**Adjustable single-channel pipette, 20 to 200 µL**

**Who and why**
- Laboratory staff measure small volumes of watery liquid hundreds of times a day, with a fresh disposable tip each time.
- They need a hand pipette that stays accurate, spares the thumb and can be sterilised whole.

**Measuring**
- Any volume from 20 to 200 µL, settable to 0.5 µL or finer.
- Error at 200 µL within 1.6 µL (ISO 8655-2).
- Volume shown in figures, readable in the working grip. It must not shift in use.
- Users can correct by at least 3 µL either way for a particular liquid, leaving the reading alone. A lasting recalibration is also possible. Neither needs tools.

**Handling**
- Thumb travel 18 mm at most, including emptying the last drop.
- Thumb force up to 10 N to measure and 30 N to empty, with a clear step between.
- One-handed tip release at 25 N or less.
- The index finger carries the pipette. Its support suits either hand and swings at least 30° each way.
- 100 g or less, and 270 mm or shorter, without tip.
- Reaches the floor of a tube 100 mm deep with a 14 mm bore.

**Fits**
- Standard 200 µL tips: 50 mm long, 7.3 mm outside at the rim, bore 5.2 mm at the rim and narrowing 0.07 mm per mm.
- Standard cone for them: 4.75 mm across its end, widening 0.07 mm per mm over 10 mm.

**Must survive**
- 90 N when stabbed into a tip rack, 35 N on the thumb control, 60 N on the tip release, 25 N on the finger support.
- Steam at 121 °C for 20 minutes, assembled. Wiping with 70% ethanol.
- The part exposed to vapour comes off by hand for cleaning.

**Business**
- 40,000 a year. Factory cost €40 or less.
- We are an instrument maker with machining, moulding, sheet-metal and assembly shops, and suppliers for castings, rubber, springs, electronics and printing.

The designer's answer:

**What 1.6 µL means in millimetres**

1. **A 4.5 mm piston.** Its area is 15.9 mm², so 200 µL needs about 12.6 mm of stroke.
   - A 4 mm piston needs 16 mm. With 2.5 mm more for emptying, that is over the 18 mm thumb limit.
   - A 6 mm piston needs only 7 mm, but then 1.6 µL is 0.06 mm of stroke. At 4.5 mm it is 0.10 mm.
   - I set the stroke to 12.7 mm, which sweeps 202 µL. The extra 1% allows for the air between piston and liquid, which stretches a little.

2. **Hard stops, with one of them on a screw.** The push rod's collar rises against the end of a hollow spindle and lands below in a stop cup. Turning the spindle moves the upper stop.
   - A 1/4-40 thread has a 0.635 mm lead, and 15.9 × 0.635 = 10.1 µL a turn. That gives a decimal reading. An M6 x 1 thread would give 15.9 µL a turn.
   - From 200 down to 20 µL takes 18 turns. One spare turn at each end leaves room for calibration.
   - The return spring pushes the spindle upward and takes up the thread's play.

**Making the first stop felt**

3. **Two springs in sequence.** (Shear modulus 70 GPa.)
   - The return spring has 0.6 mm wire, 8.4 mm mean diameter and 13.5 coils: 70,000 × 0.6⁴ / (8 × 8.4³ × 13.5) = 0.14 N/mm. Fitted 28 mm short it gives 4.0 N, and 5.8 N at the first stop. Seal drag adds about 1 N, an estimate.
   - The blow-out spring gives 1.28 N/mm and is fitted 11.1 mm short, so it holds the cup up with 14 N. The thumb feels a step from about 7 to 21 N.
   - At the second stop the sum is 6.1 + 17.4 + 1 = 24.5 N.
   - A single spring would give no step at all.

**Showing the volume**

4. **A mechanical counter beside the spindle.** An electronic display would have to survive steam with its battery. A scale on the volume wheel would need a second scale for the turns.
   - Four number wheels stand behind a window, 8.4 mm in front of the axis. Above the spindle, their 25.4 mm bay would bring the length to about 271 mm, over the limit.
   - A 35:7 gear turns the tenths wheel once for 2 µL. Carry pinions step the three digit wheels.

5. **Fifty lock teeth.** Each is 10/50 = 0.2 µL. A yellow slider drops a pawl into them. With the lock open, a greased O-ring keeps the wheel where it is set.

**Two corrections that don't disturb each other**

6. **For one liquid: move the first stop.** A red adjuster behind a hatch has three ramps of 3.8 mm lead. One 6° tick is 0.063 mm, or 1 µL, and it swings four ticks each way. The blow-out spring presses it on its pads, so it has no play.

7. **For good: shift the counter against the spindle.** With the lock open, the label window off and a small slider drawn back by a nail, the volume wheel lifts 1.8 mm. That clears the 1.6 mm clutch teeth, while the counter's gear stays in mesh. The wheel then turns the counter alone.

**One closed air passage**

8. **A fixed seal round a moving piston.** Grinding the outside of a steel rod is simpler than finishing a long bore for a travelling seal. The FKM seal's flange is 1.2 mm thick in a 1.0 mm gland, a 17% squeeze. Only its thin lip bears on the piston.

9. **Shaft and cone in one piece of PVDF.** It bears sample vapour, ethanol and steam. At the tip's seat the bore is 5.2 − 7 × 0.07 = 4.71 mm against a 4.75 mm cone: 0.04 mm of press.

**A tip release that fits into a narrow tube**

10. **A tapered sleeve round the shaft.** A strip along one side would push on one side of the tip's rim and tilt it. The sleeve is 11.8 mm across at 100 mm from the tip's end, inside the 14 mm bore. Two 2 mm rods carry the push past the works. Of the 6 mm travel, 1.3 mm is free and 4.7 mm moves the tip, which leaves it loose on the cone.

**Cost and mass decide the frame**

11. **A moulded PPS-GF40 frame.** Milled aluminium is about 1.6 times as dense, and every cavity would cost machine time on 40,000 pieces a year. The moulding carries all the works. Only its two M16 x 1 threads are cut afterwards. A phosphor bronze nut carries the fine thread.

12. **Grip and finger rest in PP-GF30.** It is cheap and bears steam and ethanol. The rest turns 40° each way and clicks into nine positions.

**How the pieces are made**
- Shell, cover, frame and guide: injection moulded with slides, with draft on the cores.
- Gears, number wheels, sleeve and coupling: precision moulded, teeth along the pull, gates where their stubs don't rub.
- Figures: pad-printed in white on the number wheels by a supplier, in heat-cured ink, before the counter is built.
- Windows: clear PSU from polished moulds, gated at hidden edges. The one before the number wheels is then pad-printed dark on its back, in an ink that suits PSU, save for a clear strip 2.8 mm wide down the middle.
- Shaft: moulded with the cone whole in the cavity, so no parting line crosses the sealing face.
- Seal: compression moulded, flash away from the lip.
- Spindle and nut: turned and threaded. Piston: turned, then ground.
- Push rod, ejector rods, pinion axle: cold-formed from wire. The axle is steel; the rods are aluminium, anodised after forming.
- Springs: coiled with closed ends.
- Bought: the 10 x 1 EPDM O-ring and the tips.

**Order of assembly**
1. Build the counter by itself: pinions and axle, wheels set to their reading, then the shaft through them.
2. Press the nut into the frame. Add spindle, coupling, counter and drive sleeve.
3. Fit the adjuster from behind, the push rod from below, then the stop cage with its spring and cup.
4. Slide the shell down until it snaps. Hook in the cover with its window. Add lock slider and ejector button.
5. Add detent ring and finger rest, and screw down the bush, which clamps the ring and leaves the rest free to turn. Fit calibration slider, volume wheel, label window and plunger button.
6. Build the lower unit and screw it in. Weigh water, take the label window off to set the counter, put it back, and close the hatch.

**Check against the brief**
- Range and setting: met, 20 to 200 µL in 0.2 µL steps.
- Error within 1.6 µL: to be tested by weighing, both new and after long use at hundreds of strokes a day, which wear the seal's lip and the stops. Lasting calibration also moves in 0.2 µL steps.
- Reading in figures: met with the printed figures and the window's dark print, neither of which is in the model yet. Each figure has 2.8 mm of the drum's height and 27.3/10 = 2.7 mm of its girth, so it is printed 2.4 mm high and 1.6 mm wide. The figures on either side begin 1.9 mm from the middle, and the window's dark print hides all beyond 1.4 mm, so only one column shows. At 350 mm that height spans 24 arc minutes, and normal sight needs about 5. Locked in use: met.
- Corrections: met, ±4 µL for one liquid, and a lasting one by fingernail.
- Thumb travel: met, 15.2 mm at 200 µL.
- Thumb force: about 7 and 25 N by calculation, with the seal's drag to be tested.
- Tip release: the spring alone reaches 10.3 N. With the tip's grip I estimate an 18 N peak, to be tested.
- Finger support: met, ±40°.
- Length: met, 245.5 mm at 200 µL and 246.1 mm with the button at its highest.
- Tube reach: met.
- Mass: not shown yet. The estimate is about 98 g, only 2 g under the limit. With a steel push rod and steel ejector rods it would be about 105 g, over the 100 g limit. In anodised aluminium their 1.4 cm³ weighs 1.4 × (7.9 − 2.7) = 7 g less. With so little to spare it has to be weighed, and the rods' wear, buckling and corrosion in steam against the steel spindle have to be tested.
- Tip and cone fit: met for the stated tip. Tips that seat deeper than 8.3 mm meet the ejector first and don't fit.
- Loads: 90 N on the cone's end ring is 90/12.4 = 7 MPa, low for PVDF. If a jammed tip holds against 60 N on the tip release, each rod presses on the PP collar with 30 N. A 1.2 mm foot would give 30/1.13 = 27 MPa, close to the collar's yield, so the foot is 1.5 mm across: 30/1.77 = 17 MPa. The full paths for all four loads are to be tested.
- Steam and ethanol: materials chosen for both; repeated cycles to be tested, on the printed figures and the printed window too. The lock should be open in the autoclave.
- Cleaning: met, the lower unit unscrews by hand.
- €40: not costed, so still open. Pieces, moulds and assembly have to be added up for 40,000 a year before release. The moulded frame and counter, wire rods and standard O-ring serve it.

design.py (build123d, millimetres) builds the pieces and their assembly, and ends with product, the parts list, where each made piece names the folder of its shop programs. Its other words: bodies: what moves as one, the first standing still; joins: how the copies of a body hold; joints: a tree, each at 0 in the pose drawn; flexible: thin and springy; stops: copies that meet at the end of a range; couples: gears, screws, belts and cables; followers: pushed along until they touch; springs: their two ends; order: each copy with the way it comes from, and how far; show: about six seconds of the product at work; stands: false if it is held, hung or bolted down; prop: only held or worked on; pushed: stays until it is moved on; limbs: a latch, tab or flap that bends as part of its piece; yearly: how many are made in a year; spec: the ratings, loads, sizes and flows of such a product; turn: leaves its place by turning; aside: pushed off its place meanwhile; tolerances: datums, sizes and fits that matter, by piece. Part 1 of 2:

FILE: design.py
import functools
import math

from build123d import *


LOW = (Align.CENTER, Align.CENTER, Align.MIN)
DRAFT, GATE_SINK = 0.7, 0.5
RUN, CLOSE = 0.16, 0.1  # running play of mouldings, and of the counter's precision mouldings

# Metering: 15.9 mm2 x 0.635 is 10 uL a turn, and 1% for the air cushion
PISTON_D, PISTON_L, PISTON_LEAD = 4.5, 43, 1.2
SPINDLE_D, LEAD = 6.35, 0.635  # 1/4-40 UNS
TURNS, SPARE_TURNS = 18, 1  # a spare turn at each end takes up what calibration shifts
STROKE, SETTING, SPARE, BLOW_OUT = 20 * LEAD, TURNS * LEAD, SPARE_TURNS * LEAD, 2.5

# Handle. Its pieces share one origin, on the axis at the shell's foot, and heights count from there
FOOT = 149
HANDLE_H = 96.5
HANDLE = [  # height, half width, front, back, fullness of the front
    (0, 13.6, 14.9, 14.6, 2.1), (12, 13.7, 14.9, 14.6, 2.1), (24, 13.4, 15, 14.5, 2.25), (36, 12.8, 15, 14.3, 2.45), (48, 12.5, 15, 14.1, 2.6),
    (60, 12.55, 15, 14.1, 2.6), (72, 12.55, 15, 14.1, 2.6), (84, 12.3, 15, 13.8, 2.6), (HANDLE_H, 12.1, 15, 13.5, 2.6)]
SEAM = [(-11, 22), (-9, 27), (-10.3, 50), (-10.4, 74), (-8.5, 81), (-3, 83.5), (30, 87.5)]  # y, z between cover and shell
SEAM_GAP = 0.35  # the frame holds the shell below and the cover above, and this takes up their lengths
PANEL_W, PANEL_Z, PANEL_END_R = 15, 20.5, 22
TAB_W, TAB_LAP = 7, 2.5
WINDOW_W, WINDOW_H, WINDOW_Z, WINDOW_Y = 8, 21.5, 65, -12.6
HATCH_W, HATCH_H, HATCH_Z, HATCH_T, HATCH_LAP, BARB_Y, BARB_Z, BARB_L = 15, 14, 38, 1, 1, 8.75, 5, 1.6
KEY_W, KEY_PLAY = 2.5, 0.12  # keys of shell, cover and volume wheel

# Frame
FLANGE_Z, LEDGE_Z, FRAME_R, WAIST_Z, TUBE_R, SHELF_Z, FRAME_TOP = 14, 16, 10, 33, 9.2, 84.4, 95.3
UNIT_D, UNIT_CORE, UNIT_L = 16, 15, 8.2  # M16 x 1, for the lower unit, the stop cage and the bush
THREAD_TOP, THREAD_FOOT, SHOULDER_Z, BORE_R = 27.8, 89, 30.3, 6.85
ROOF_Z, NUT_TOP, BAY_Z, BAY_TOP, DECK_T = 45, 54, 52.6, 78, 1.5
WALL_X, WALL_FRONT, WALL_BACK = 6.5, -2.5, 5
NUT_D, NUT_FLANGE_D, NUT_FLANGE_T = 8.5, 10, 1
NUT_L = NUT_TOP - ROOF_Z + NUT_FLANGE_T
BUSH_Z, BUSH_THREAD_L, BUSH_R, BUSH_T, BUSH_HEX = 90.6, 6, 10, 1.4, 13

# Counter. A gear is its teeth, profile shift, tip radius and root radius
MODULE = 0.4
DRIVE_GEAR, SHAFT_GEAR, WHEEL_GEAR, PINION_GEAR = (35, -0.5, 7.3, 6.3), (7, 0.5, 1.88, 0.98), (20, -0.3, 4.3, 3.35), (8, 0.3, 2.05, 1.17)
COUNTER_Y, PINION_CENTRES, PINION_ANGLE = -MODULE * (DRIVE_GEAR[0] + SHAFT_GEAR[0]) / 2, MODULE * (WHEEL_GEAR[0] + PINION_GEAR[0]) / 2, 36
AXLE_D, AXLE_X, AXLE_Y = 1, PINION_CENTRES * math.cos(math.radians(PINION_ANGLE)), COUNTER_Y + PINION_CENTRES * math.sin(math.radians(PINION_ANGLE))
ARBOR_D, ARBOR_FLATS, PIVOT_D, ARBOR_TOP = 1.9, 1.4, 1.3, 83.4
PLATE_T, COUNTER_H = 1.4, BAY_TOP - 0.1 - BAY_Z
DRUM_R, DISC_R, HUB_R, DIGIT_PITCH, COUNTER_Z = 4.35, 4.25, 1.8, 5.3, BAY_Z + PLATE_T + 0.05
GEAR_H, DRUM_TOP, DISC_TOP, CARRY_TOP, WHEEL_H = 0.9, 3.7, 4.3, 5.15, 5.25
STACK_TOP = COUNTER_Z + 4 * DIGIT_PITCH + 0.05

# Drive sleeve and coupling
SLEEVE_Z, SLEEVE_R, NECK_D, NECK_FLATS, SLEEVE_TOP, LIFT = BAY_TOP + DECK_T, 5.8, 10.4, 9.4, 117.5, 1.8
LOCK_TEETH, LOCK_TIP, LOCK_ROOT, LOCK_Z, LOCK_H, LOCK_LEAD = 50, 7.25, 6.25, 86.5, 2.2, 0.5
DRIVE_GEAR_H, BRAKE_Z, BRAKE_BORE, BRAKE_CORD = 1.9, 97, 10, 1
COUPLING_Z, COUPLING_R, GROOVE_R, SOCKET_H, PILOT_R, PILOT_H = 75.4, 5.5, 4.7, 3, 4.6, 5
CLUTCH_TIP, CLUTCH_ROOT, CLUTCH_H, CLUTCH_LEAD = 5.35, 4.75, 1.2, 0.4

# Spindle, push rod and stops
SPINDLE_Z, SPINDLE_BORE, RELIEF_D, RELIEF_L = NUT_TOP - NUT_L, 3.3, 5.4, 2
HEAD_D, HEAD_FLATS = 7.5, 5.2
HEAD_Z, FLATS_Z, FLATS_L = NUT_L + SETTING + SPARE, COUPLING_Z - SPARE - SPINDLE_Z, SETTING + 2 * SPARE + SOCKET_H
SPINDLE_L = FLATS_Z + FLATS_L
ROD_D, ROD_Z, ROD_L, COLLAR_D, COLLAR_H, ROD_GRIP = 3, 19.5, 117, 5.4, 2, 6
COLLAR_Z = SPINDLE_Z - COLLAR_H - ROD_Z
CUP_FLOOR, CUP_H, CUP_RIM, CUP_R = 1.2, 12.4, 1, 5.65
CUP_Z = SPINDLE_Z - COLLAR_H - STROKE - CUP_FLOOR
CAGE_BORE, CAGE_FLOOR, CAGE_THREAD_L, CAGE_H = 11.8, 2.2, 2.8, 18
CAGE_Z = CUP_Z - BLOW_OUT - CAGE_FLOOR

# Adjuster: a tick is 1 uL
CAM_Z, CAM_SPIGOT, CAM_T, CAM_R, RAMP_R, RAMP_Z, RAMP_LEAD = CUP_Z + CUP_H, 1.3, 1.4, 6.7, 5.3, 44, 3.8
TICK, TICKS, SCALE_Z = 6, 4, 35.5

# Controls
BUTTON_D, BUTTON_RIM, STEM_D, STEM_L, BUTTON_Z = 16, 1.5, 7, 18.5, 117.5
KNOB_R, KNOB_H, KNOB_Z, KNOB_FLUTES = 10.8, 9.7, 110.3, 12
BEAD_Z, KNOB_GRIP, KNOB_KEY, SKIRT_R, SKIRT_H, RIM_R, RIM_T = KNOB_Z + 3.1, 3, 1.8, 9.1, 3.6, 9.95, 1
REST_R, REST_H, REST_Z, HOOK_R, HOOK_DROP, CURL_R = 11.7, 13.4, HANDLE_H + 0.1, 30.5, 2.5, 10
HOOK = [(-3, 2.4), (2.5, 6.4), (8, 8.6), (14, 9.2)]  # height, half width at the curl
REST_BORE, NOTCH_R, NOTCH_H, REST_STEP, REST_SWING = 9.35, 9.95, 2.9, 10, 40
RING_Z, RING_T, RING_H, RING_R, FINGER_L, FINGER_W = FRAME_TOP, 1.2, 9.7, 9.4, 8.3, 3
LABEL_Y, LABEL_W, LABEL_L, LABEL_T, LABEL_BEAD_Z = 12.5, 18.6, 11, 1, 0.5
LATCH_W, LATCH_T, LATCH_Z, LATCH_TRAVEL, LATCH_STOP = 3, 1, 107.9, 1.05, 16.1
LATCH_END, WING_X, WING_T = LATCH_STOP - LATCH_TRAVEL, 8.7, 0.5
PAD_W, PAD_H, PAD_Z, LOCK_TRAVEL = 14.5, 8.5, 88.7, 3.4
PAWL_W, PAWL_T, PAWL_Z, SHOE_H, BLADE_Y, BLADE_W, BLADE_T = 5, 1.4, 85.5, 3.6, -10.5, 2.2, 1
EJECT, BAND_R, BAND_T, BAND_ANGLE = 6, 11.9, 1.2, 40
CAP = [(0, -11, 9.5), (1.4, -11.2, 10), (4.6, -10, 9.4), (7.5, -7, 8.4)]  # height, centre, radius
PUSH_D, PUSH_X, PUSH_Y, PUSH_GRIP, BOSS_H = 2, 5.8, -9.5, 4.5, 5.7
PUSH_AT = [(-PUSH_X, PUSH_Y), (PUSH_X, PUSH_Y)]
BOSS_Z = RING_Z - 0.2 - BOSS_H

# Lower unit; heights from the tip's end
TIP_L = 50
CONE_Z, CONE_D, CONE_L, TAPER = 43, 4.75, 10, 0.07  # tip cone 200
EJECTOR_Z, EJECTOR_D, EJECTOR_FOOT_D, NOSE_D, ROOT_D, NOSE_L, EJECTOR_L = 51.3, 23.8, 23.1, 7.8, 13.5, 69.5, 73.5
GUIDE_Z, GUIDE_HEX, JOINT_D, JOINT_L = 130, 13.2, 13, 7  # M13 x 1
GUIDE_NECK = FOOT + FLANGE_Z - GUIDE_Z
SLEEVE_THREAD, SLEEVE_THREAD_L, LID_T = 21, 5, 2.5  # M21 x 1
LID_Z = FOOT + FLANGE_Z - 2 - LID_T
TUBE_L, SHAFT_L = LID_Z - EJECTOR_Z - EJECTOR_L, GUIDE_Z + JOINT_L - CONE_Z
SEAL_R, SEAL_T, LIP_H, LIP_PRESS, GLAND_R, GLAND_H, RETAINER_R, RETAINER_T = 4.7, 1.2, 1.5, 0.12, 5.1, 1, 5.9, 1.2
RETAINER_Z = GUIDE_Z - RETAINER_T
HOLDER_R, HOLDER_H, HOLDER_HEAD, HOLDER_GRIP, SHANK_D, SHANK_L = 4.55, 7.5, 2.5, 6, 4, 7
HOLDER_Z = FOOT + ROD_Z - HOLDER_H
PUSH_Z = LID_Z + LID_T
PUSH_L = FOOT + BOSS_Z + PUSH_GRIP - PUSH_Z

# Springs: wire, outside, active coils, free length, fitted length
RETURN_SPRING = (0.6, 9, 13.5, 64, HOLDER_Z + HOLDER_H - HOLDER_HEAD - GUIDE_Z)  # the guide's bore keeps it off the piston
BLOW_OUT_SPRING = (0.9, 10.9, 4.5, 25, BLOW_OUT + CUP_H - CUP_RIM)
EJECTOR_SPRING = (1.1, 18, 4, 31, LID_Z - GUIDE_Z - JOINT_L)


def polar(r, angle):
    return r * math.cos(math.radians(angle)), r * math.sin(math.radians(angle))


def half_section(*points):
    """A face in XZ through (radius, height) points, to revolve."""
    return Face(Wire.make_polygon([(r, 0, z) for r, z in points]))


def oval(z, half, front, back, full=2.0):
    """The handle's section: an ellipse behind, fuller in front."""
    points = []
    for angle in range(90, 450, 15):
        c, s = polar(1, angle)
        depth, n = (back, 2) if s > 0 else (front, full)
        r = (abs(c / half) ** n + abs(s / depth) ** n) ** (-1 / n)
        points.append(Vector(r * c, r * s, z))
    return Face(Wire([Edge.make_spline(points, periodic=True, parameters=list(range(25)))]))


def flatted(d, across, z=0):
    """A round with two flats."""
    with BuildSketch(Plane.XY.offset(z)) as section:
        Circle(d / 2)
        Rectangle(d, across, mode=Mode.INTERSECT)
    return section.sketch


def serrated(count, tip, root, z=0):
    """A ring of V teeth, with a tooth toward the front."""
    return Face(Wire.make_polygon([(*polar(root if k % 2 else tip, 270 + 180 * k / count), z) for k in range(2 * count)]))


def pointed(tip, root, z, lead):
    """Ends that lead a mate into a ring of fifty V teeth."""
    depth = tip - root
    return Solid.make_loft([serrated(LOCK_TEETH, tip - less, root - less, z + rise).outer_wire() for less, rise in ((0, 0), (depth, lead))], ruled=True)


def teeth(count, shift, tip, root, z=0, first=0, only=None):
    """A gear's section, with a tooth at the angle first; the flanks are arcs through the involute."""
    pitch = MODULE * count / 2
    base = pitch * math.cos(math.radians(20))
    involute = lambda r: math.degrees(math.sqrt((r / base) ** 2 - 1) - math.acos(base / r))
    half = lambda r: (82 + 42 * shift) / count + involute(pitch) - involute(r)
    with BuildSketch() as tooth:
        with BuildLine():
            flank = ThreePointArc(*[polar(r, half(r)) for r in (base, (2 * base + tip) / 3, tip)])
            Polyline(flank @ 0, polar(root - 0.2, half(base)), (root - 0.2, 0))
            Line(flank @ 1, ((flank @ 1).X, 0))
            mirror(about=Plane.XZ)
        make_face()
    with BuildSketch(Plane.XY.offset(z)) as gear:
        Circle(root)
        with Locations(*[Rot(0, 0, first + 360 * k / count) for k in only or range(count)]):
            add(tooth.sketch)
    return gear.sketch


def gate_flat(r, z, h):
    """A flat on a rim, so that the gate's vestige doesn't rub."""
    return Solid.make_box(1, 2 * r, h, Plane((r - GATE_SINK, -r, z)))


def rounded(plane, w, h, radius):
    with BuildSketch(plane) as outline:
        RectangleRounded(w, h, radius)
    return outline.sketch


def front(y, z):
    """A plane across y that looks toward the front."""
    return Plane((0, y, z), x_dir=(1, 0, 0), z_dir=(0, -1, 0))


@functools.cache
def handle_body():
    return Solid.make_loft([oval(*row).outer_wire() for row in HANDLE])


def cover_side(gap=0.0):
    """All that lies in front of and above the seam."""
    points = [(y - gap / 2, z + gap) for y, z in SEAM]
    with BuildPart() as side:
        with BuildSketch(Plane.YZ):
            with BuildLine():
                Spline(points[:2], tangents=((1, 0.8), (0, 1)))
                Spline(points[1:4], tangents=((0, 1), (0, 1)))
                Spline(points[3:6], tangents=((0, 1), (1, 0.15)))
                Polyline(*points[5:], (points[-1][0], 120), (-35, 120), (-35, 3), points[0])
            make_face()
        extrude(amount=35, both=True)
        with BuildSketch(front(0, PANEL_Z + gap + PANEL_END_R)):  # the panel's rounded end
            Circle(PANEL_END_R)
            Rectangle(80, 90, align=(Align.CENTER, Align.MIN))
        extrude(amount=40, both=True, mode=Mode.INTERSECT)
    return side.part


MOUTH = (12.35, 13.6, 13.4, 2.15)  # the shell's bore under its ledge
ROOM = (11.5, 13.2, 12.6, 2.3)  # and above it
DECK = (11.2, 11.6, 12.6)  # the detent ring's deck


def grown(sizes, by):
    return (*[size + by for size in sizes[:3]], *sizes[3:])


def flange_keys(more=0.0):
    """Two keys under the shell's ledge take the torque of the lower unit."""
    with BuildPart() as keys:
        with Locations(*[(side * (ROOM[0] + 1), 0, FLANGE_Z) for side in (-1, 1)]):
            Box(2 + more, KEY_W + more, LEDGE_Z - FLANGE_Z, align=LOW)
    return keys.part


def room_section(z, more=0.0):
    """The shell's drafted bore at a height above its ledge."""
    return oval(z, *grown(ROOM, more - 0.0095 * (z - LEDGE_Z)))


def shell_room():
    with BuildPart() as bore:
        loft([oval(-1, *grown(MOUTH, 0.16)), oval(LEDGE_Z, *MOUTH)])
        loft([room_section(LEDGE_Z), room_section(90)])
        add(flange_keys(), mode=Mode.SUBTRACT)
    return bore.part


def hatch_outside(more=0.0):
    """All within the hatch's outline that lies outside its seat."""
    with BuildPart() as outside:
        extrude(rounded(front(6, HATCH_Z), HATCH_W + 2 * HATCH_LAP + more, HATCH_H + 2 * HATCH_LAP + more, 2), -10)
        add(Pos(0, -HATCH_T) * handle_body(), mode=Mode.SUBTRACT)
    return outside.part


def nail_scoop():
    """It slopes down the shell and in under the hatch's upper edge, which it bevels."""
    edge = HATCH_Z + HATCH_H / 2 + HATCH_LAP
    with BuildPart() as scoop:
        revolve(half_section((9.5, edge - 1.3), (9.5, edge + 0.2), (10.85, edge + 0.2), (12.6, edge + 4), (12.6, edge + 0.05), (11.6, edge + 0.05), (11, edge - 1.3)).rotate(Axis.Z, 73), Axis.Z, 34)
    return Pos(0, 1.9) * scoop.part


def make_shell():
    with BuildPart() as shell:
        add(handle_body())
        add([cover_side(), shell_room()], mode=Mode.SUBTRACT)
        extrude(rounded(front(6, HATCH_Z), HATCH_W, HATCH_H, 1), -10, mode=Mode.SUBTRACT)  # opening and seat for the hatch
        add([hatch_outside(RUN), nail_scoop()], mode=Mode.SUBTRACT)
    return shell.part


def ring_key(more=0.0):
    """A rib in the cover's back that keeps the detent ring from turning."""
    with BuildPart() as key:
        with BuildSketch(Plane.XY.offset(HANDLE_H)):
            with Locations((0, DECK[2])):
                Rectangle(KEY_W + more, 2.2 + more)
        extrude(amount=-17, taper=-DRAFT)
    return key.part


def cover_room():
    room = (10.7, 13.6, 12.2, 2.8)
    with BuildPart() as bore:
        loft([oval(HANDLE_H + 1, *room), oval(LEDGE_Z, *grown(room, -0.75))])
        extrude(oval(RING_Z, *grown(DECK, 0.1)), 2, dir=(0, 0, 1))
        add(ring_key(), mode=Mode.SUBTRACT)
        with BuildSketch(Plane.XY.offset(RING_Z)):  # leaves two ribs, which the detent ring holds down on the frame's shelf
            with GridLocations(2 * (TUBE_R + 1.3), 0, 2, 1):
                Rectangle(2, 1.4)
        extrude(amount=SHELF_Z - RING_Z, taper=-DRAFT, mode=Mode.SUBTRACT)
    return bore.part


def drum_room():
    """A channel behind the window for the counter's wheels."""
    return Solid.make_box(6.2, 3, WINDOW_H + 8, Plane((-3.1, COUNTER_Y - DRUM_R - 0.7, WINDOW_Z - WINDOW_H / 2 - 4)))


def make_cover():
    with BuildPart(mode=Mode.PRIVATE) as tab:  # hooks behind the shell
        loft([room_section(PANEL_Z - TAB_LAP, -0.25), room_section(PANEL_Z - 1, -0.05), room_section(PANEL_Z + 1, -0.05)], ruled=True)
        extrude(room_section(PANEL_Z + 1, 0.5), 4, dir=(0, 0, 1))
        extrude(room_section(LEDGE_Z, -1.3), 12, dir=(0, 0, 1), mode=Mode.SUBTRACT)
        extrude(rounded(front(-8, PANEL_Z), TAB_W, 20, 1), 8, mode=Mode.INTERSECT)
    with BuildPart() as cover:
        add(handle_body())
        add(cover_side(SEAM_GAP), mode=Mode.INTERSECT)
        add(cover_room(), mode=Mode.SUBTRACT)
        for side in (-1, 1):
            extrude(rounded(front(-13.1, 55), 0.5, 90, 0.2).moved(Pos(side * PANEL_W / 2)), 3, mode=Mode.SUBTRACT)  # the seams that edge the front panel
            extrude(rounded(front(WINDOW_Y, WINDOW_Z), 2.2, WINDOW_H + 5, 0.5).moved(Pos(side * (WINDOW_W / 2 + 0.4))), 1)  # the window's seats
        extrude(rounded(front(-10, WINDOW_Z), WINDOW_W, WINDOW_H, 0.8), 6, mode=Mode.SUBTRACT)
        with Locations((0, -14, PAWL_Z)):
            Box(PAWL_W + 0.2, 4, SHOE_H + LOCK_TRAVEL, align=LOW, mode=Mode.SUBTRACT)
        add(tab.part)
    return cover.part


def make_window():
    with BuildPart() as window:
        extrude(rounded(front(WINDOW_Y, WINDOW_Z), WINDOW_W + 0.04, WINDOW_H + 0.04, 0.8), 4)
        add(handle_body(), mode=Mode.INTERSECT)
        extrude(rounded(front(WINDOW_Y, WINDOW_Z), WINDOW_W + 2, WINDOW_H + 4, 0.5), -1)
        add(drum_room(), mode=Mode.SUBTRACT)
        with Locations(*[(side * WINDOW_W / 2, -15.4, COUNTER_Z + CARRY_TOP) for side in (-1, 1)]):  # decimal line
            Box(3, 2, 0.4, mode=Mode.SUBTRACT)
    return window.part


def make_hatch():  # lies in a seat all round; two posts carry four springy arms, whose barbs have 18 degree leads
    x = (HATCH_W - RUN) / 2
    arm = [(x - 0.8, BARB_Y + 0.55), (x - 0.8, BARB_Y - 1.3), (x, BARB_Y - 1.3), (x, BARB_Y + 0.55)]
    post = [(x - 0.8, BARB_Y + 2.8), arm[0], arm[3], (x, BARB_Y + 2.3)]
    barb = [arm[2], (x + 0.42, BARB_Y), arm[3]]
    with BuildPart() as hatch:
        extrude(rounded(front(6, HATCH_Z), HATCH_W - RUN, HATCH_H - RUN, 1), -10)  # its back is straight over the arms
        extrude(oval(HATCH_Z, *HANDLE[4][1:]).moved(Pos(0, -HATCH_T)), HATCH_H, both=True, mode=Mode.SUBTRACT)
        add(hatch_outside())
        add(handle_body(), mode=Mode.INTERSECT)
        add(nail_scoop(), mode=Mode.SUBTRACT)
        for outline, z, length in ((post, 0, 5), (arm, 0, 2 * BARB_Z + BARB_L), (barb, -BARB_Z, BARB_L), (barb, BARB_Z, BARB_L)):
            with BuildSketch(Plane.XY.offset(HATCH_Z + z)):
                Polygon(*outline, align=None)
                mirror(about=Plane.YZ)
            extrude(amount=length / 2, both=True)
    return hatch.part


def bay(z0, z1, half):
    """Room from front to back between the frame's side walls, with draft both ways."""
    waist = [(half, 0), (half + 0.3, 15), (-half - 0.3, 15), (-half, 0), (-half - 0.3, -15), (half + 0.3, -15)]
    with BuildPart() as room:
        extrude(Face(Wire.make_polygon([(x, y, z0) for x, y in waist])), z1 - z0, dir=(0, 0, 1))
    return room.part


def ramps(half_angle, z):
    """Three sectors between a height and the adjuster's helix."""
    sections = []
    for k in range(-3, 4):
        angle = half_angle * k / 3
        rise = RAMP_Z + RAMP_LEAD * angle / 360
        sections.append(half_section((RAMP_R, z), (BORE_R + 0.3, z), (BORE_R + 0.3, rise), (RAMP_R, rise)).rotate(Axis.Z, angle).outer_wire())
    return [Solid.make_loft(sections).rotate(Axis.Z, angle) for angle in (30, 150, 270)]


def frame_bores(tapped):
    """The rooms under the frame's floor and over its deck."""
    core, deck = UNIT_CORE / 2, COUPLING_R + CLOSE / 2
    with BuildPart() as bores:
        revolve(half_section((0, FLANGE_Z), (core + 0.05, FLANGE_Z), (core - 0.09, SHOULDER_Z), (BORE_R + 0.1, SHOULDER_Z), (BORE_R - 0.05, ROOF_Z),
                             (NUT_D / 2 - 0.04, ROOF_Z), (NUT_D / 2 - 0.04, BAY_Z), (0, BAY_Z)), Axis.Z)
        revolve(half_section((0, BAY_TOP), (deck, BAY_TOP), (deck, SLEEVE_Z), (core - 0.09, SLEEVE_Z), (core + 0.06, FRAME_TOP), (0, FRAME_TOP)), Axis.Z)
        if tapped:
            for z0, z1 in ((FLANGE_Z, THREAD_TOP), (THREAD_FOOT, FRAME_TOP)):
                with Locations((0, 0, z0)):
                    Cylinder(UNIT_D / 2, z1 - z0, align=LOW)
    return bores.part


def make_frame(tapped=True):
    roof, floor, sill = ROOF_Z + 2, BAY_Z - 2, HATCH_Z - HATCH_H / 2 + 0.05
    with BuildPart(mode=Mode.PRIVATE) as catch:  # the shell snaps over it
        loft([room_section(sill, 0.4), room_section(sill + 0.4, 0.4), room_section(WAIST_Z, -0.3)], ruled=True)
        extrude(rounded(front(0, sill), 5, 8, 1), -15, mode=Mode.INTERSECT)
    with BuildPart(mode=Mode.PRIVATE) as collar:  # centres the shell's top
        extrude(room_section(SHELF_Z - 1.2, -0.1), 1.5, dir=(0, 0, -1))
        split(bisect_by=front(0, 0), keep=Keep.BOTTOM)
    with BuildPart() as frame:
        revolve(half_section((0, LEDGE_Z), (FRAME_R, LEDGE_Z), (FRAME_R, SHOULDER_Z), (TUBE_R, SHOULDER_Z), (TUBE_R, ROOF_Z), (FRAME_R, ROOF_Z), (FRAME_R, SLEEVE_Z),
                             (TUBE_R, SLEEVE_Z), (TUBE_R, FRAME_TOP), (0, FRAME_TOP)), Axis.Z)
        extrude(oval(FLANGE_Z, *grown(MOUTH, -0.12)), LEDGE_Z - FLANGE_Z, dir=(0, 0, 1))
        add([flange_keys(KEY_PLAY), gate_flat(MOUTH[2], FLANGE_Z, LEDGE_Z - FLANGE_Z).rotate(Axis.Z, 90)], mode=Mode.SUBTRACT)
        add([catch.part, collar.part])
        with Locations((0, 0, SHELF_Z - 2.7)):  # shelf for the cover's ribs
            Box(21, KEY_W, 2.7, align=LOW)
        add(bay(BAY_Z, BAY_TOP, WALL_X), mode=Mode.SUBTRACT)
        with Locations((0, WALL_BACK + 6, BAY_Z), (0, WALL_FRONT - 6, BAY_Z)):
            Box(24, 12, BAY_TOP - BAY_Z, align=LOW, mode=Mode.SUBTRACT)
        with Locations((0, 7, roof), (0, -7, roof)):  # cored beside the nut
            Box(24, 12, floor - roof, align=LOW, mode=Mode.SUBTRACT)
        with Locations((0, 0, roof)):
            Cylinder(6.3, floor - roof, align=LOW)
        add(frame_bores(tapped), mode=Mode.SUBTRACT)
        with Locations(*[(x, y, FLANGE_Z + 1) for x, y in PUSH_AT]):
            Cylinder(PUSH_D / 2 + 0.1, 2, mode=Mode.SUBTRACT)
        add(bay(CAM_Z - 0.6, ROOF_Z, BORE_R + 0.05).split(front(0, 0), Keep.BOTTOM), mode=Mode.SUBTRACT)  # its sides stop the adjuster
        add(ramps(7, ROOF_Z + 0.5))  # pads for the adjuster
        for k in range(-TICKS, TICKS + 1):  # the adjuster's scale, in which its pointer clicks; zero is long
            with BuildSketch(Plane.XY.offset(SCALE_Z + 1.5).rotated((0, 0, 90 + k * TICK))):
                with Locations((TUBE_R + 0.2, 0)):
                    RegularPolygon(0.64, 4)
            extrude(amount=-3 if k else -3.9, mode=Mode.SUBTRACT)
        with Locations((0, -8, BAY_TOP)):  # for the counter shaft's gear
            Box(4.4, 6, ARBOR_TOP + 0.2 - BAY_TOP, align=LOW, mode=Mode.SUBTRACT)
        with Locations((0, -8, PAWL_Z - 0.2)):
            Box(PAWL_W + 0.2, 6, PAWL_T + LOCK_TRAVEL + 0.4, align=LOW, mode=Mode.SUBTRACT)
    return frame.part


NIB_Z = RING_H - 1.5
CLICK_Z = PAWL_Z + (PAWL_T + LOCK_TRAVEL) / 2 - RING_Z


def make_detent_ring():
    with BuildPart() as ring:
        extrude(oval(0, *DECK), RING_T, dir=(0, 0, 1))
        revolve(half_section((0, RING_T), (RING_R, RING_T), (RING_R - 0.15, RING_H), (0, RING_H)), Axis.Z)
        revolve(half_section((9, RING_T), (10.3, RING_T), (10.3, 3.5), (9, 3.5)).rotate(Axis.Z, 85), Axis.Z, 10)  # stop for the rest
        revolve(half_section((0, 0), (8.08, 0), (8.22, RING_H), (0, RING_H)), Axis.Z, mode=Mode.SUBTRACT)
        add(Pos(0, 0, -RING_Z) * ring_key(KEY_PLAY), mode=Mode.SUBTRACT)
        with Locations(*[(side * (FINGER_W + 1) / 2, -8, RING_H - FINGER_L) for side in (-1, 1)]):  # slots that free the finger
            Box(1, 4, FINGER_L, align=LOW, mode=Mode.SUBTRACT)
        with Locations((0, -8, RING_H - 0.3)):
            Box(FINGER_W + 1, 4, 1, align=LOW, mode=Mode.SUBTRACT)
        for z, tip in ((NIB_Z - 1, NOTCH_R - 0.03), (NIB_Z, NOTCH_R - 0.03), (NIB_Z + 1.1, NOTCH_R - 0.65)):  # nib for the rest's notches, with a lead
            with BuildSketch(Plane.XY.offset(z)):
                Polygon((1, 0.92 - tip), (-1, 0.92 - tip), (-0.08, -tip), (0.08, -tip), align=None)
        loft(ruled=True)
        with BuildSketch(front(BLADE_Y, CLICK_Z)):  # pointed blade through the pawl; its 30 degree bump, drawn 0.15 into the pawl, holds it at either end
            Polygon((0, -CLICK_Z), (-BLADE_T, -CLICK_Z), (-BLADE_T, 1.35), (-BLADE_T - 0.6, 0.3), (-BLADE_T - 0.6, -0.3), (-BLADE_T, -1.35),
                    (-BLADE_T, -2.4), (-0.3, -3.6), (0, -3.6), align=None)
        extrude(amount=BLADE_W / 2, both=True)
    return ring.part


BUSH_NECK = RING_Z + RING_H - BUSH_Z


def make_bush():  # clamps the detent ring on the frame; the step in its bore ends the wheel's lift
    step, journal = BRAKE_Z + 2 + LIFT - BUSH_Z, (NECK_D + RUN) / 2
    with BuildPart() as bush:
        revolve(half_section((0, 0), (UNIT_D / 2, 0), (UNIT_D / 2, BUSH_THREAD_L), (7.3, BUSH_THREAD_L + 0.7), (7.3, BUSH_NECK),
                             (BUSH_R, BUSH_NECK), (BUSH_R, BUSH_NECK + BUSH_T), (0, BUSH_NECK + BUSH_T)), Axis.Z)
        with BuildSketch(Plane.XY.offset(BUSH_NECK + BUSH_T)):
            RegularPolygon(BUSH_HEX / 2, 6, major_radius=False)
        extrude(amount=3)
        revolve(half_section((0, 0), (6.3, 0), (5.97, 0.8), (5.88, step), (5.35, step), (journal, BUSH_NECK + BUSH_T), (journal, 25), (0, 25)), Axis.Z, mode=Mode.SUBTRACT)
        add(gate_flat(BUSH_R, BUSH_NECK, BUSH_T), mode=Mode.SUBTRACT)
    return bush.part


def rest_plan(z, half):
    """The ring, and flanks that run from it to the hook."""
    r = REST_R - (REST_H - z) * math.tan(math.radians(1.1))
    flank = math.degrees(math.asin((r - half) / (HOOK_R - 2)))
    x, y = polar(r, flank)
    far = x - (HOOK_R + 1 - y) * math.tan(math.radians(flank))
    with BuildLine() as plan:
        ThreePointArc((-x, y, z), (0, -r, z), (x, y, z))
        Polyline((x, y, z), (far, HOOK_R + 1, z), (-far, HOOK_R + 1, z), (-x, y, z))
    return Face(plan.wire())


def label_plan(z, more=0.0):
    with BuildSketch(Plane.XY.offset(z)) as plan:
        with Locations((0, LABEL_Y)):
            Rectangle(LABEL_W + 2 * more, LABEL_L + 2 * more)
        Circle(11 - more, mode=Mode.SUBTRACT)
        fillet(plan.vertices(), 0.4)
    return plan.sketch


def label_beads(z, length):
    """A barb on each side of the label window."""
    edge = LABEL_W / 2
    with BuildPart() as beads:
        with BuildSketch(front(LABEL_Y - 1, z + LABEL_BEAD_Z)):
            Polygon((edge - 0.2, -LABEL_BEAD_Z), (edge - 0.05, -LABEL_BEAD_Z), (edge + 0.3, 0), (edge - 0.2, 0.4), align=None)
            mirror(about=Plane.YZ)
        extrude(amount=length / 2, both=True)
    return beads.part


def label_pocket():
    """The seat for the label window, and the room under it for the calibration slider."""
    seat, bed, edge = REST_H - LABEL_T, LATCH_Z - REST_Z, LABEL_Y + LABEL_L / 2
    with BuildPart() as pocket:
        revolve(half_section((11.3, seat), (11.45, 5.8), (12.7, 5.8), (17, 10.8), (17.1, seat)), Axis.Z)
        extrude(rounded(Plane((0, LABEL_Y, seat)), LABEL_W - 0.7, LABEL_L - 0.6, 0.5), -8, taper=2, mode=Mode.INTERSECT)
        with BuildSketch(front(10, 0)):  # leaves two rails
            Polygon((0.6, 5), (2.55, 5), (2.45, seat - 0.1), ((LATCH_W + RUN) / 2, seat - 0.1), ((LATCH_W + RUN) / 2, bed), (0.7, bed), align=None)
            mirror(about=Plane.YZ)
        extrude(amount=-8, mode=Mode.SUBTRACT)
        extrude(rounded(Plane((0, LATCH_STOP - 0.8, bed - 0.3)), 6, 2.4, 0.2), 2)  # the slider's wings cross them
        extrude(label_plan(seat), LABEL_T + 1)
        add(label_beads(seat, 2.2))
        with BuildSketch(Plane.YZ):  # scoop for a nail
            Polygon((edge - 1.8, seat - 0.7), (edge + 0.6, seat - 0.7), (edge + 4.2, REST_H + 0.2), (edge - 1.8, REST_H + 0.2), align=None)
        extrude(amount=3.5, both=True)
        with Locations((0, LATCH_STOP + 0.5, seat - 1.6)):  # leaves the slider's stop
            Box(4.9, 1, 3, mode=Mode.SUBTRACT)
    return pocket.part


def latch_slot():
    """It runs up the rest's bore, and leaves a bridge over the calibration slider."""
    with BuildPart() as slot:
        with BuildSketch(Plane((0, 10, REST_H - LABEL_T))):
            Rectangle(LATCH_W + RUN, 2.7)
        extrude(amount=LABEL_T - REST_H, taper=-3)
    return slot.part


REST_SHOULDER = RING_Z + RING_H - 0.2 - REST_Z


def make_finger_rest():
    root, inner = REST_R + 1.2, HOOK_R - 3.2
    with BuildPart() as rest:
        with BuildSketch(Plane.XZ):  # section through the hook
            with BuildLine():
                Polyline((root, 0), (0, 0), (0, REST_H), (HOOK_R - CURL_R, REST_H))
                RadiusArc((HOOK_R - CURL_R, REST_H), (HOOK_R, REST_H - CURL_R), CURL_R)
                TangentArc((HOOK_R, REST_H - CURL_R), (HOOK_R - 1.2, -HOOK_DROP), tangent=(0, -1))
                Line((HOOK_R - 1.2, -HOOK_DROP), (inner, -HOOK_DROP))
                Spline((inner, -HOOK_DROP), (inner - 1.2, 6), (20.5, 10.2), (root + 1.6, 6), (root, 0), tangents=((-0.02, 1), (-0.05, -1)))
            make_face()
        revolve(axis=Axis.Z)
        loft([rest_plan(*row) for row in HOOK], mode=Mode.INTERSECT)
        fillet([e for e in rest.edges() if abs(e.center().X) > 2 and e.center().Z > 0 or e.center().Z > REST_H - 0.01], 0.6)
        revolve(half_section((0, 0), (REST_BORE + 0.15, 0), (REST_BORE, REST_SHOULDER), (BUSH_R + 0.1, REST_SHOULDER), (BUSH_R + 0.16, REST_H), (0, REST_H)), Axis.Z, mode=Mode.SUBTRACT)
        revolve(half_section((9, 0), (10.45, 0), (10.45, 2.6), (9, 2.6)).rotate(Axis.Z, 85 - REST_SWING), Axis.Z, 2 * REST_SWING + 10, mode=Mode.SUBTRACT)
        with BuildSketch(Plane.XY.offset(REST_SHOULDER)):  # nine notches
            with PolarLocations(NOTCH_R - 0.85, 9, 270 - REST_SWING, 9 * REST_STEP):
                RegularPolygon(0.85, 4)
        extrude(amount=-NOTCH_H, mode=Mode.SUBTRACT)
        add([label_pocket(), latch_slot()], mode=Mode.SUBTRACT)
    return rest.part


def make_label_window():
    edge = LABEL_W / 2
    with BuildPart() as label:
        extrude(label_plan(0, -0.06), LABEL_T)
        with BuildSketch(Plane((0, LABEL_Y, 0))):  # slots that put each barb on a tongue
            Polygon((edge, -2.7), (edge, -1.9), (edge - 1.15, -1.9), (edge - 1.15, 4), (edge - 1.95, 4), (edge - 1.95, -2.7), align=None)
            mirror(about=Plane.YZ)
        extrude(amount=LABEL_T, mode=Mode.SUBTRACT)
        add(label_beads(0, 1.6))
        extrude(rounded(Plane((0, LABEL_Y + LABEL_L / 2, 0)), 3, 2 * GATE_SINK, 0.3).moved(Pos(5)), LABEL_T, mode=Mode.SUBTRACT)  # for the gate
    return label.part


def make_calibration_slider():  # keeps the volume wheel down; its wings are drawn 0.2 into the rest's wall
    with BuildPart() as slider:
        with BuildSketch():
            Polygon((0, 0), (LATCH_W / 2, 0), (LATCH_W / 2, LATCH_END - WING_T), (WING_X, LATCH_END - WING_T - 0.1), (WING_X, LATCH_END - 0.15),
                    (LATCH_W / 2, LATCH_END), (0, LATCH_END), align=None)
            mirror(about=Plane.YZ)
            Circle(SKIRT_R + 0.05, mode=Mode.SUBTRACT)
            with Locations((0, LATCH_END - 1.8)):  # for a nail
                RectangleRounded(1.6, 1.4, 0.3, mode=Mode.SUBTRACT)
        extrude(amount=LATCH_T)
    return slider.part


def bead(z, depth):
    r = NECK_D / 2
    return half_section((r + 0.1, z - 0.8), (r - depth, z - 0.2), (r - depth, z + 0.2), (r + 0.1, z + 0.25))


def make_volume_wheel():  # the calibration slider lies over the rim of its skirt
    with BuildPart(mode=Mode.PRIVATE) as flute:
        for z, floor in ((0.6, 11), (3.5, 9.7), (6.5, 8.3), (KNOB_H + 0.1, 5.1)):
            with BuildSketch(Plane((1.55 * floor, 0, z))):
                Circle(0.55 * floor)
        loft()
    with BuildPart() as wheel:
        with BuildSketch(Plane.XZ):
            with BuildLine():
                Spline((KNOB_R, 0), (9.5, 5.2), (7.2, 8.6), (4.8, KNOB_H), tangents=((-0.05, 1), (-1, 0.1)))
                Polyline((4.8, KNOB_H), (STEM_D / 2 + 0.2, KNOB_H), (STEM_D / 2 + 0.2, 2), (6.3, 2), (6.4, 5), (7.4, 5), (8, 3), (8.1, -SKIRT_H),
                         (RIM_R - 0.4, -SKIRT_H), (RIM_R, 0.4 - SKIRT_H), (RIM_R, RIM_T - SKIRT_H), (SKIRT_R, RIM_T - SKIRT_H), (SKIRT_R, 0), (KNOB_R, 0))
            make_face()
        revolve(axis=Axis.Z)
        with PolarLocations(0, KNOB_FLUTES):
            add(flute.part, mode=Mode.SUBTRACT)
        grip = flatted(NECK_D - 0.04, NECK_FLATS - 0.04, SLEEVE_TOP - KNOB_Z - KNOB_GRIP)  # socket for the sleeve
        loft([flatted(NECK_D + 0.04, NECK_FLATS + 0.04, 2), grip], mode=Mode.SUBTRACT)
        extrude(grip, KNOB_GRIP, mode=Mode.SUBTRACT)
        with BuildSketch(Plane.XY.offset(SLEEVE_TOP - KNOB_Z)):  # two keys
            Rectangle(NECK_D + 1, KEY_W)
            Circle(STEM_D / 2 + 0.2, mode=Mode.SUBTRACT)
        extrude(amount=-KNOB_KEY)
        for start in (22, 202):  # beads that snap into the sleeve's groove
            revolve(bead(BEAD_Z - KNOB_Z, 0.3).rotate(Axis.Z, start), Axis.Z, 40)
    return wheel.part


def key_slot():
    """The slot across the drive sleeve's top."""
    width = KEY_W + KEY_PLAY
    return Solid.make_box(2 * NECK_D, width, KNOB_KEY + 1, Plane((-NECK_D, -width / 2, SLEEVE_TOP - KNOB_KEY - 0.2)))


SLEEVE_WAIST = SPINDLE_Z + SPINDLE_L + 2


def make_drive_sleeve():  # stands on the frame's deck, and drives the counter whether it is lifted or not
    neck, pilot, groove = NECK_D / 2, PILOT_R + CLOSE / 2, BRAKE_BORE / 2 + 0.03
    with BuildPart() as sleeve:
        revolve(half_section((0, SLEEVE_Z), (SLEEVE_R + 0.3, SLEEVE_Z), (SLEEVE_R + 0.3, LOCK_Z), (SLEEVE_R, LOCK_Z), (SLEEVE_R, BRAKE_Z - 0.7), (groove, BRAKE_Z - 0.7), (groove, BRAKE_Z + 0.7),
                             (SLEEVE_R, BRAKE_Z + 0.7), (SLEEVE_R, BRAKE_Z + 2), (neck, BRAKE_Z + 2), (neck, SLEEVE_TOP - 0.5), (neck - 0.3, SLEEVE_TOP), (0, SLEEVE_TOP)), Axis.Z)
        with Locations(*[(0, side * (NECK_FLATS / 2 + 1), KNOB_Z + 1.9) for side in (-1, 1)]):  # flats for the volume wheel
            Box(12, 2, 6, align=LOW, mode=Mode.SUBTRACT)
        revolve(bead(BEAD_Z, 0.33), Axis.Z, mode=Mode.SUBTRACT)
        add(key_slot(), mode=Mode.SUBTRACT)
        extrude(teeth(*DRIVE_GEAR, SLEEVE_Z, 270), DRIVE_GEAR_H)
        extrude(serrated(LOCK_TEETH, LOCK_TIP, LOCK_ROOT, LOCK_Z), -LOCK_H)
        add(pointed(LOCK_TIP, LOCK_ROOT, LOCK_Z, LOCK_LEAD))
        extrude(serrated(LOCK_TEETH, CLUTCH_TIP + CLOSE, CLUTCH_ROOT + CLOSE, SLEEVE_Z), LIFT, mode=Mode.SUBTRACT)
        revolve(half_section((0, SLEEVE_Z), (pilot, SLEEVE_Z), (pilot, SLEEVE_Z + PILOT_H - 0.2), (4.05, SLEEVE_Z + PILOT_H + 0.6), (3.95, SLEEVE_WAIST), (3.55, SLEEVE_WAIST),
                             (3.78, SLEEVE_TOP), (0, SLEEVE_TOP)), Axis.Z, mode=Mode.SUBTRACT)
    return sleeve.part


def make_friction_ring():  # greased, and squeezed 12% between sleeve and bush
    with BuildPart() as ring:
        Torus((BRAKE_BORE + BRAKE_CORD) / 2, BRAKE_CORD / 2)
    return ring.part


def make_coupling():  # fifty teeth, one for each 0.2 uL; the spindle's flats slide in its short socket
    plate, top = BAY_Z + COUNTER_H, SLEEVE_Z + PILOT_H
    with BuildPart() as coupling:
        revolve(half_section((0, COUPLING_Z), (COUPLING_R - 0.1, COUPLING_Z), (COUPLING_R - 0.1, plate - PLATE_T - CLOSE), (GROOVE_R, plate - PLATE_T - CLOSE), (GROOVE_R, plate),
                             (COUPLING_R, plate), (COUPLING_R, SLEEVE_Z - 0.2), (PILOT_R, SLEEVE_Z - 0.2), (PILOT_R, top - 0.4), (PILOT_R - 0.2, top), (0, top)), Axis.Z)
        extrude(serrated(LOCK_TEETH, CLUTCH_TIP, CLUTCH_ROOT, SLEEVE_Z - 0.2), CLUTCH_H + 0.2)
        add(pointed(CLUTCH_TIP, CLUTCH_ROOT, SLEEVE_Z + CLUTCH_H, CLUTCH_LEAD))
        extrude(flatted(HEAD_D + RUN, HEAD_FLATS + CLOSE, COUPLING_Z), SOCKET_H, mode=Mode.SUBTRACT)
        revolve(half_section((0, COUPLING_Z + SOCKET_H), (3.85, COUPLING_Z + SOCKET_H), (3.91, top), (0, top)), Axis.Z, mode=Mode.SUBTRACT)
        add(gate_flat(COUPLING_R - 0.1, COUPLING_Z, 1.2), mode=Mode.SUBTRACT)
    return coupling.part


def make_counter_frame():  # its forks embrace nut and coupling, and snap behind the frame's walls
    fork, prong, nose = GROOVE_R + CLOSE / 2, WALL_X - 0.05, WINDOW_Y + 1.1
    with BuildSketch() as plate:
        Polygon((0, nose), (4.4, nose), (4.4, -8), (8.2, -5.6), (8.2, WALL_FRONT), (prong, WALL_FRONT), (prong, WALL_BACK - 0.05), (prong + 0.5, WALL_BACK + 0.15),
                (prong - 0.05, WALL_BACK + 1.6), (prong - 1.05, WALL_BACK + 1.6), (prong - 1.1, 0.5), (fork, 0), (0, 0), align=None)
        mirror(about=Plane.YZ)
        Circle(fork, mode=Mode.SUBTRACT)
    with BuildPart() as frame:
        for z in (0, COUNTER_H - PLATE_T):
            extrude(plate.sketch.moved(Pos(0, 0, z)), PLATE_T, dir=(0, 0, 1))
        with BuildSketch():  # posts
            Polygon((7, WALL_FRONT), (7.1, -5.6), (8.2, -5.6), (8.2, WALL_FRONT), align=None)
            mirror(about=Plane.YZ)
        extrude(amount=COUNTER_H)
        extrude(rounded(Plane((0, COUNTER_Y, STACK_TOP - BAY_Z)), 2 * HUB_R, 2 * HUB_R, 1), 1.5)  # sets the wheels' end play
        for x, y, z, d in ((0, COUNTER_Y, 0, PIVOT_D + CLOSE), (0, COUNTER_Y, PLATE_T, ARBOR_D + CLOSE), (AXLE_X, AXLE_Y, 0, AXLE_D + 0.03)):
            with Locations((x, y, z)):
                Cylinder(d / 2, COUNTER_H, align=LOW, mode=Mode.SUBTRACT)
    return frame.part


def make_counter_shaft():  # turns five times as fast as the volume wheel, 2 uL a turn
    r, pivot, foot, plate = ARBOR_D / 2, PIVOT_D / 2, BAY_Z + 0.2, BAY_Z + COUNTER_H
    with BuildPart() as shaft:
        revolve(half_section((0, foot), (pivot - 0.2, foot), (pivot, foot + 0.3), (pivot, COUNTER_Z + 0.2), (r, COUNTER_Z + 0.8), (r, plate), (0, plate)), Axis.Z)
        with Locations(*[(0, side * (ARBOR_FLATS + 1) / 2, COUNTER_Z) for side in (-1, 1)]):  # flats for the tenths wheel
            Box(3, 1, DIGIT_PITCH + 0.2, align=LOW, mode=Mode.SUBTRACT)
        extrude(teeth(*SHAFT_GEAR, plate, 270), ARBOR_TOP - plate)
        with Locations((0, 0, ARBOR_TOP)):  # for the gate
            Cylinder(0.55, 2 * GATE_SINK, mode=Mode.SUBTRACT)
    return shaft.part


def number_drum(carries):
    """A drum that reads 0, under a locking disc with a notch and two teeth for each carry."""
    count, shift, _, root = WHEEL_GEAR
    with BuildPart() as drum:
        revolve(half_section((0, 0), (HUB_R, 0), (HUB_R, GEAR_H), (DRUM_R, GEAR_H), (DRUM_R, DRUM_TOP), (DISC_R, DRUM_TOP), (DISC_R, DISC_TOP), (HUB_R, DISC_TOP),
                             (HUB_R, WHEEL_H), (0, WHEEL_H)), Axis.Z)
        for k in range(carries):
            first = PINION_ANGLE - 1.5 * 360 / count + 360 * k / carries
            revolve(half_section((root, DRUM_TOP), (5, DRUM_TOP), (5, DISC_TOP), (root, DISC_TOP)).rotate(Axis.Z, first), Axis.Z, 360 / count, mode=Mode.SUBTRACT)
            with BuildSketch(Plane.XY.offset(DRUM_TOP)):
                add(teeth(count, shift, DISC_R - 0.01, root, 0, first, (0, 1)))
                Polygon((0, 0), polar(6, first - 5), polar(6, first + 360 / count + 5), align=None, mode=Mode.INTERSECT)
            extrude(amount=CARRY_TOP - DRUM_TOP)
    return drum.part


def make_tenths_wheel():  # reads 0, 2, 4, 6, 8 twice round, and carries twice
    with BuildPart() as wheel:
        add(number_drum(2))
        extrude(flatted(ARBOR_D + CLOSE, ARBOR_FLATS + CLOSE / 2), WHEEL_H, mode=Mode.SUBTRACT)
    return wheel.part


def make_digit_wheel():
    with BuildPart() as wheel:
        add(number_drum(1))
        extrude(teeth(*WHEEL_GEAR, 0, PINION_ANGLE + 180 / WHEEL_GEAR[0]), GEAR_H)
        Cylinder((ARBOR_D + CLOSE) / 2, WHEEL_H, align=LOW, mode=Mode.SUBTRACT)
    return wheel.part


PINION_Z, PINION_H, PINION_HUB = DRUM_TOP + 0.05, WHEEL_H + GEAR_H - DRUM_TOP - 0.15, 1.5


def make_pinion():  # four long teeth, and four short ones that clear the locking disc; the hub takes the gate
    with BuildPart() as pinion:
        extrude(teeth(*PINION_GEAR, only=(1, 3, 5, 7)), PINION_H)
        extrude(teeth(*PINION_GEAR, PINION_H, only=(0, 2, 4, 6)), DISC_TOP + 0.12 - DRUM_TOP - PINION_H)
        Cylinder(PINION_GEAR[3] - 0.05, PINION_H + PINION_HUB, align=LOW)
        Cylinder((AXLE_D + 0.06) / 2, PINION_H + PINION_HUB, align=LOW, mode=Mode.SUBTRACT)
    return pinion.part


PUSH_PROFILE = [(0, 0), (PUSH_D / 2 - 0.25, 0), (PUSH_D / 2, 1), (PUSH_D / 2, PUSH_L - 0.3), (PUSH_D / 2 - 0.2, PUSH_L), (0, PUSH_L)]


def make_ejector_rod():  # pointed to find the frame's hole, and knurled where it sits in the button
    with BuildPart() as rod:
        revolve(half_section(*PUSH_PROFILE), Axis.Z)
    return rod.part


AXLE_PROFILE = [(0, 0), (AXLE_D / 2 - 0.15, 0), (AXLE_D / 2, 0.4), (AXLE_D / 2, COUNTER_H - 0.6), (AXLE_D / 2 - 0.15, COUNTER_H - 0.2), (0, COUNTER_H - 0.2)]


def make_pinion_axle():  # shut in between the frame's floor and deck
    with BuildPart() as axle:
        revolve(half_section(*AXLE_PROFILE), Axis.Z)
    return axle.part


def make_spindle_nut():  # diamond-knurled, and pressed in hot up to its flange
    r = NUT_D / 2
    with BuildPart() as nut:
        revolve(half_section((0, 0), (NUT_FLANGE_D / 2, 0), (NUT_FLANGE_D / 2, NUT_FLANGE_T), (r, NUT_FLANGE_T), (r, NUT_L - 0.3), (r - 0.3, NUT_L), (0, NUT_L)), Axis.Z)
        Hole(SPINDLE_D / 2)
    return nut.part


def make_spindle():  # its shoulders stop on the nut and under the coupling
    r, end = SPINDLE_D / 2, HEAD_Z - RELIEF_L
    with BuildPart() as spindle:
        revolve(half_section((0, 0), (r - 0.4, 0), (r, 0.4), (r, end), (RELIEF_D / 2, end), (RELIEF_D / 2, HEAD_Z), (HEAD_D / 2, HEAD_Z), (HEAD_D / 2, FLATS_Z), (0, FLATS_Z)), Axis.Z)
        extrude(flatted(HEAD_D, HEAD_FLATS, FLATS_Z), FLATS_L)
        Cylinder(SPINDLE_BORE / 2, SPINDLE_L, align=LOW, mode=Mode.SUBTRACT)
    return spindle.part


ROD_PROFILE = [(0, 0), (ROD_D / 2 - 0.3, 0), (ROD_D / 2, 0.3), (ROD_D / 2, COLLAR_Z), (COLLAR_D / 2, COLLAR_Z), (COLLAR_D / 2, COLLAR_Z + COLLAR_H),
               (ROD_D / 2, COLLAR_Z + COLLAR_H), (ROD_D / 2, ROD_L - 0.3), (ROD_D / 2 - 0.3, ROD_L), (0, ROD_L)]


def make_push_rod():  # knurled where it sits in the button
    with BuildPart() as rod:
        revolve(half_section(*ROD_PROFILE), Axis.Z)
    return rod.part


def make_plunger_button():
    r, rim, seat = BUTTON_D / 2, STEM_L + BUTTON_RIM, ROD_Z + ROD_L - BUTTON_Z
    with BuildPart() as button:
        with BuildSketch(Plane.XZ):
            with BuildLine():
                Polyline((0, 0), (STEM_D / 2 - 0.2, 0), (STEM_D / 2, STEM_L))
                Spline((STEM_D / 2, STEM_L), (r - 1.2, STEM_L + 0.4), (r, rim), tangents=((1, 0), (0, 1)))
                Spline((r, rim), (r - 1.6, rim + 1.3), (0, rim + 2), tangents=((0, 1), (-1, 0)))
                Line((0, rim + 2), (0, 0))
            make_face()
        revolve(axis=Axis.Z)
        revolve(half_section((0, 0), (ROD_D / 2 + 0.2, 0), (ROD_D / 2 + 0.04, seat - ROD_GRIP), (ROD_D / 2 - 0.02, seat - ROD_GRIP + 0.3),
                             (ROD_D / 2 - 0.02, seat), (0, seat)), Axis.Z, mode=Mode.SUBTRACT)
    return button.part

def make_stop_cup():
    with BuildPart() as cup:
        revolve(half_section((1.75, 0), (4.25, 0), (4.37, CUP_H - CUP_RIM), (CUP_R, CUP_H - CUP_RIM), (CUP_R, CUP_H), (3.45, CUP_H), (3.33, CUP_FLOOR), (1.75, CUP_FLOOR)), Axis.Z)
        add(gate_flat(CUP_R, 0, CUP_H), mode=Mode.SUBTRACT)
    return cup.part


def make_stop_cage():  # screwed up to the frame's shoulder; its floor is the second stop
    shoulder = SHOULDER_Z - CAGE_Z
    with BuildPart() as cage:
        revolve(half_section((1.75, 0), (UNIT_D / 2, 0), (UNIT_D / 2, CAGE_THREAD_L), (7.38, CAGE_THREAD_L), (7.32, shoulder), (BORE_R + 0.03, shoulder), (BORE_R - 0.11, CAGE_H),
                             (CAGE_BORE / 2, CAGE_H), (5.72, CAGE_FLOOR), (1.75, CAGE_FLOOR)), Axis.Z)
        Box(2, 12, 1, align=LOW, mode=Mode.SUBTRACT)  # slot for a forked driver
    return cage.part


def make_adjuster():  # the first stop: the blow-out spring presses its three ramps on the frame's pads
    lever, stop_r = CAM_Z + CAM_SPIGOT, TUBE_R - 0.6
    shoulder = math.degrees(math.asin((BORE_R + 0.15) / stop_r)) - TICKS * TICK
    with BuildPart() as adjuster:
        add(ramps(TICKS * TICK + 9, lever + 1))
        Cylinder(CAM_R - 0.05, ROOF_Z, align=LOW, mode=Mode.INTERSECT)
        revolve(half_section((4, CAM_Z), (5.5, CAM_Z), ((CAGE_BORE - RUN) / 2, CAM_Z + 0.3), ((CAGE_BORE - RUN) / 2, lever), (CAM_R, lever), (CAM_R, lever + CAM_T), (4, lever + CAM_T)), Axis.Z)
        with BuildSketch(Plane.XY.offset(lever)):  # lever, with two shoulders that meet the frame
            Polygon((0, 5), polar(6, 90 - shoulder), polar(stop_r, 90 - shoulder), (1.8, TUBE_R + 1), (0.7, TUBE_R + 1.7), (0.5, TUBE_R + 2.95), (0, TUBE_R + 2.95), align=None)
            mirror(about=Plane.YZ)
        extrude(amount=CAM_T)
        extrude(rounded(Plane((0, TUBE_R + 1.95, lever + CAM_T / 2)), 1.5, 2, 0.4), 2, both=True)  # rib for a fingertip
        with BuildSketch(front(TUBE_R + 0.2, 0)):  # springy pointer
            Polygon((-1.4, lever), (-1.1, SCALE_Z + 0.5), (-0.5, SCALE_Z - 0.5), (0.5, SCALE_Z - 0.5), (1.1, SCALE_Z + 0.5), (1.4, lever), align=None)
        extrude(amount=-0.7)
        with BuildSketch(Plane((0, TUBE_R + 0.25, SCALE_Z))):  # its nib, drawn 0.1 into the tick
            SlotOverall(1.2, 0.9, 90)
        extrude(amount=0.5, both=True)
    return adjuster.part
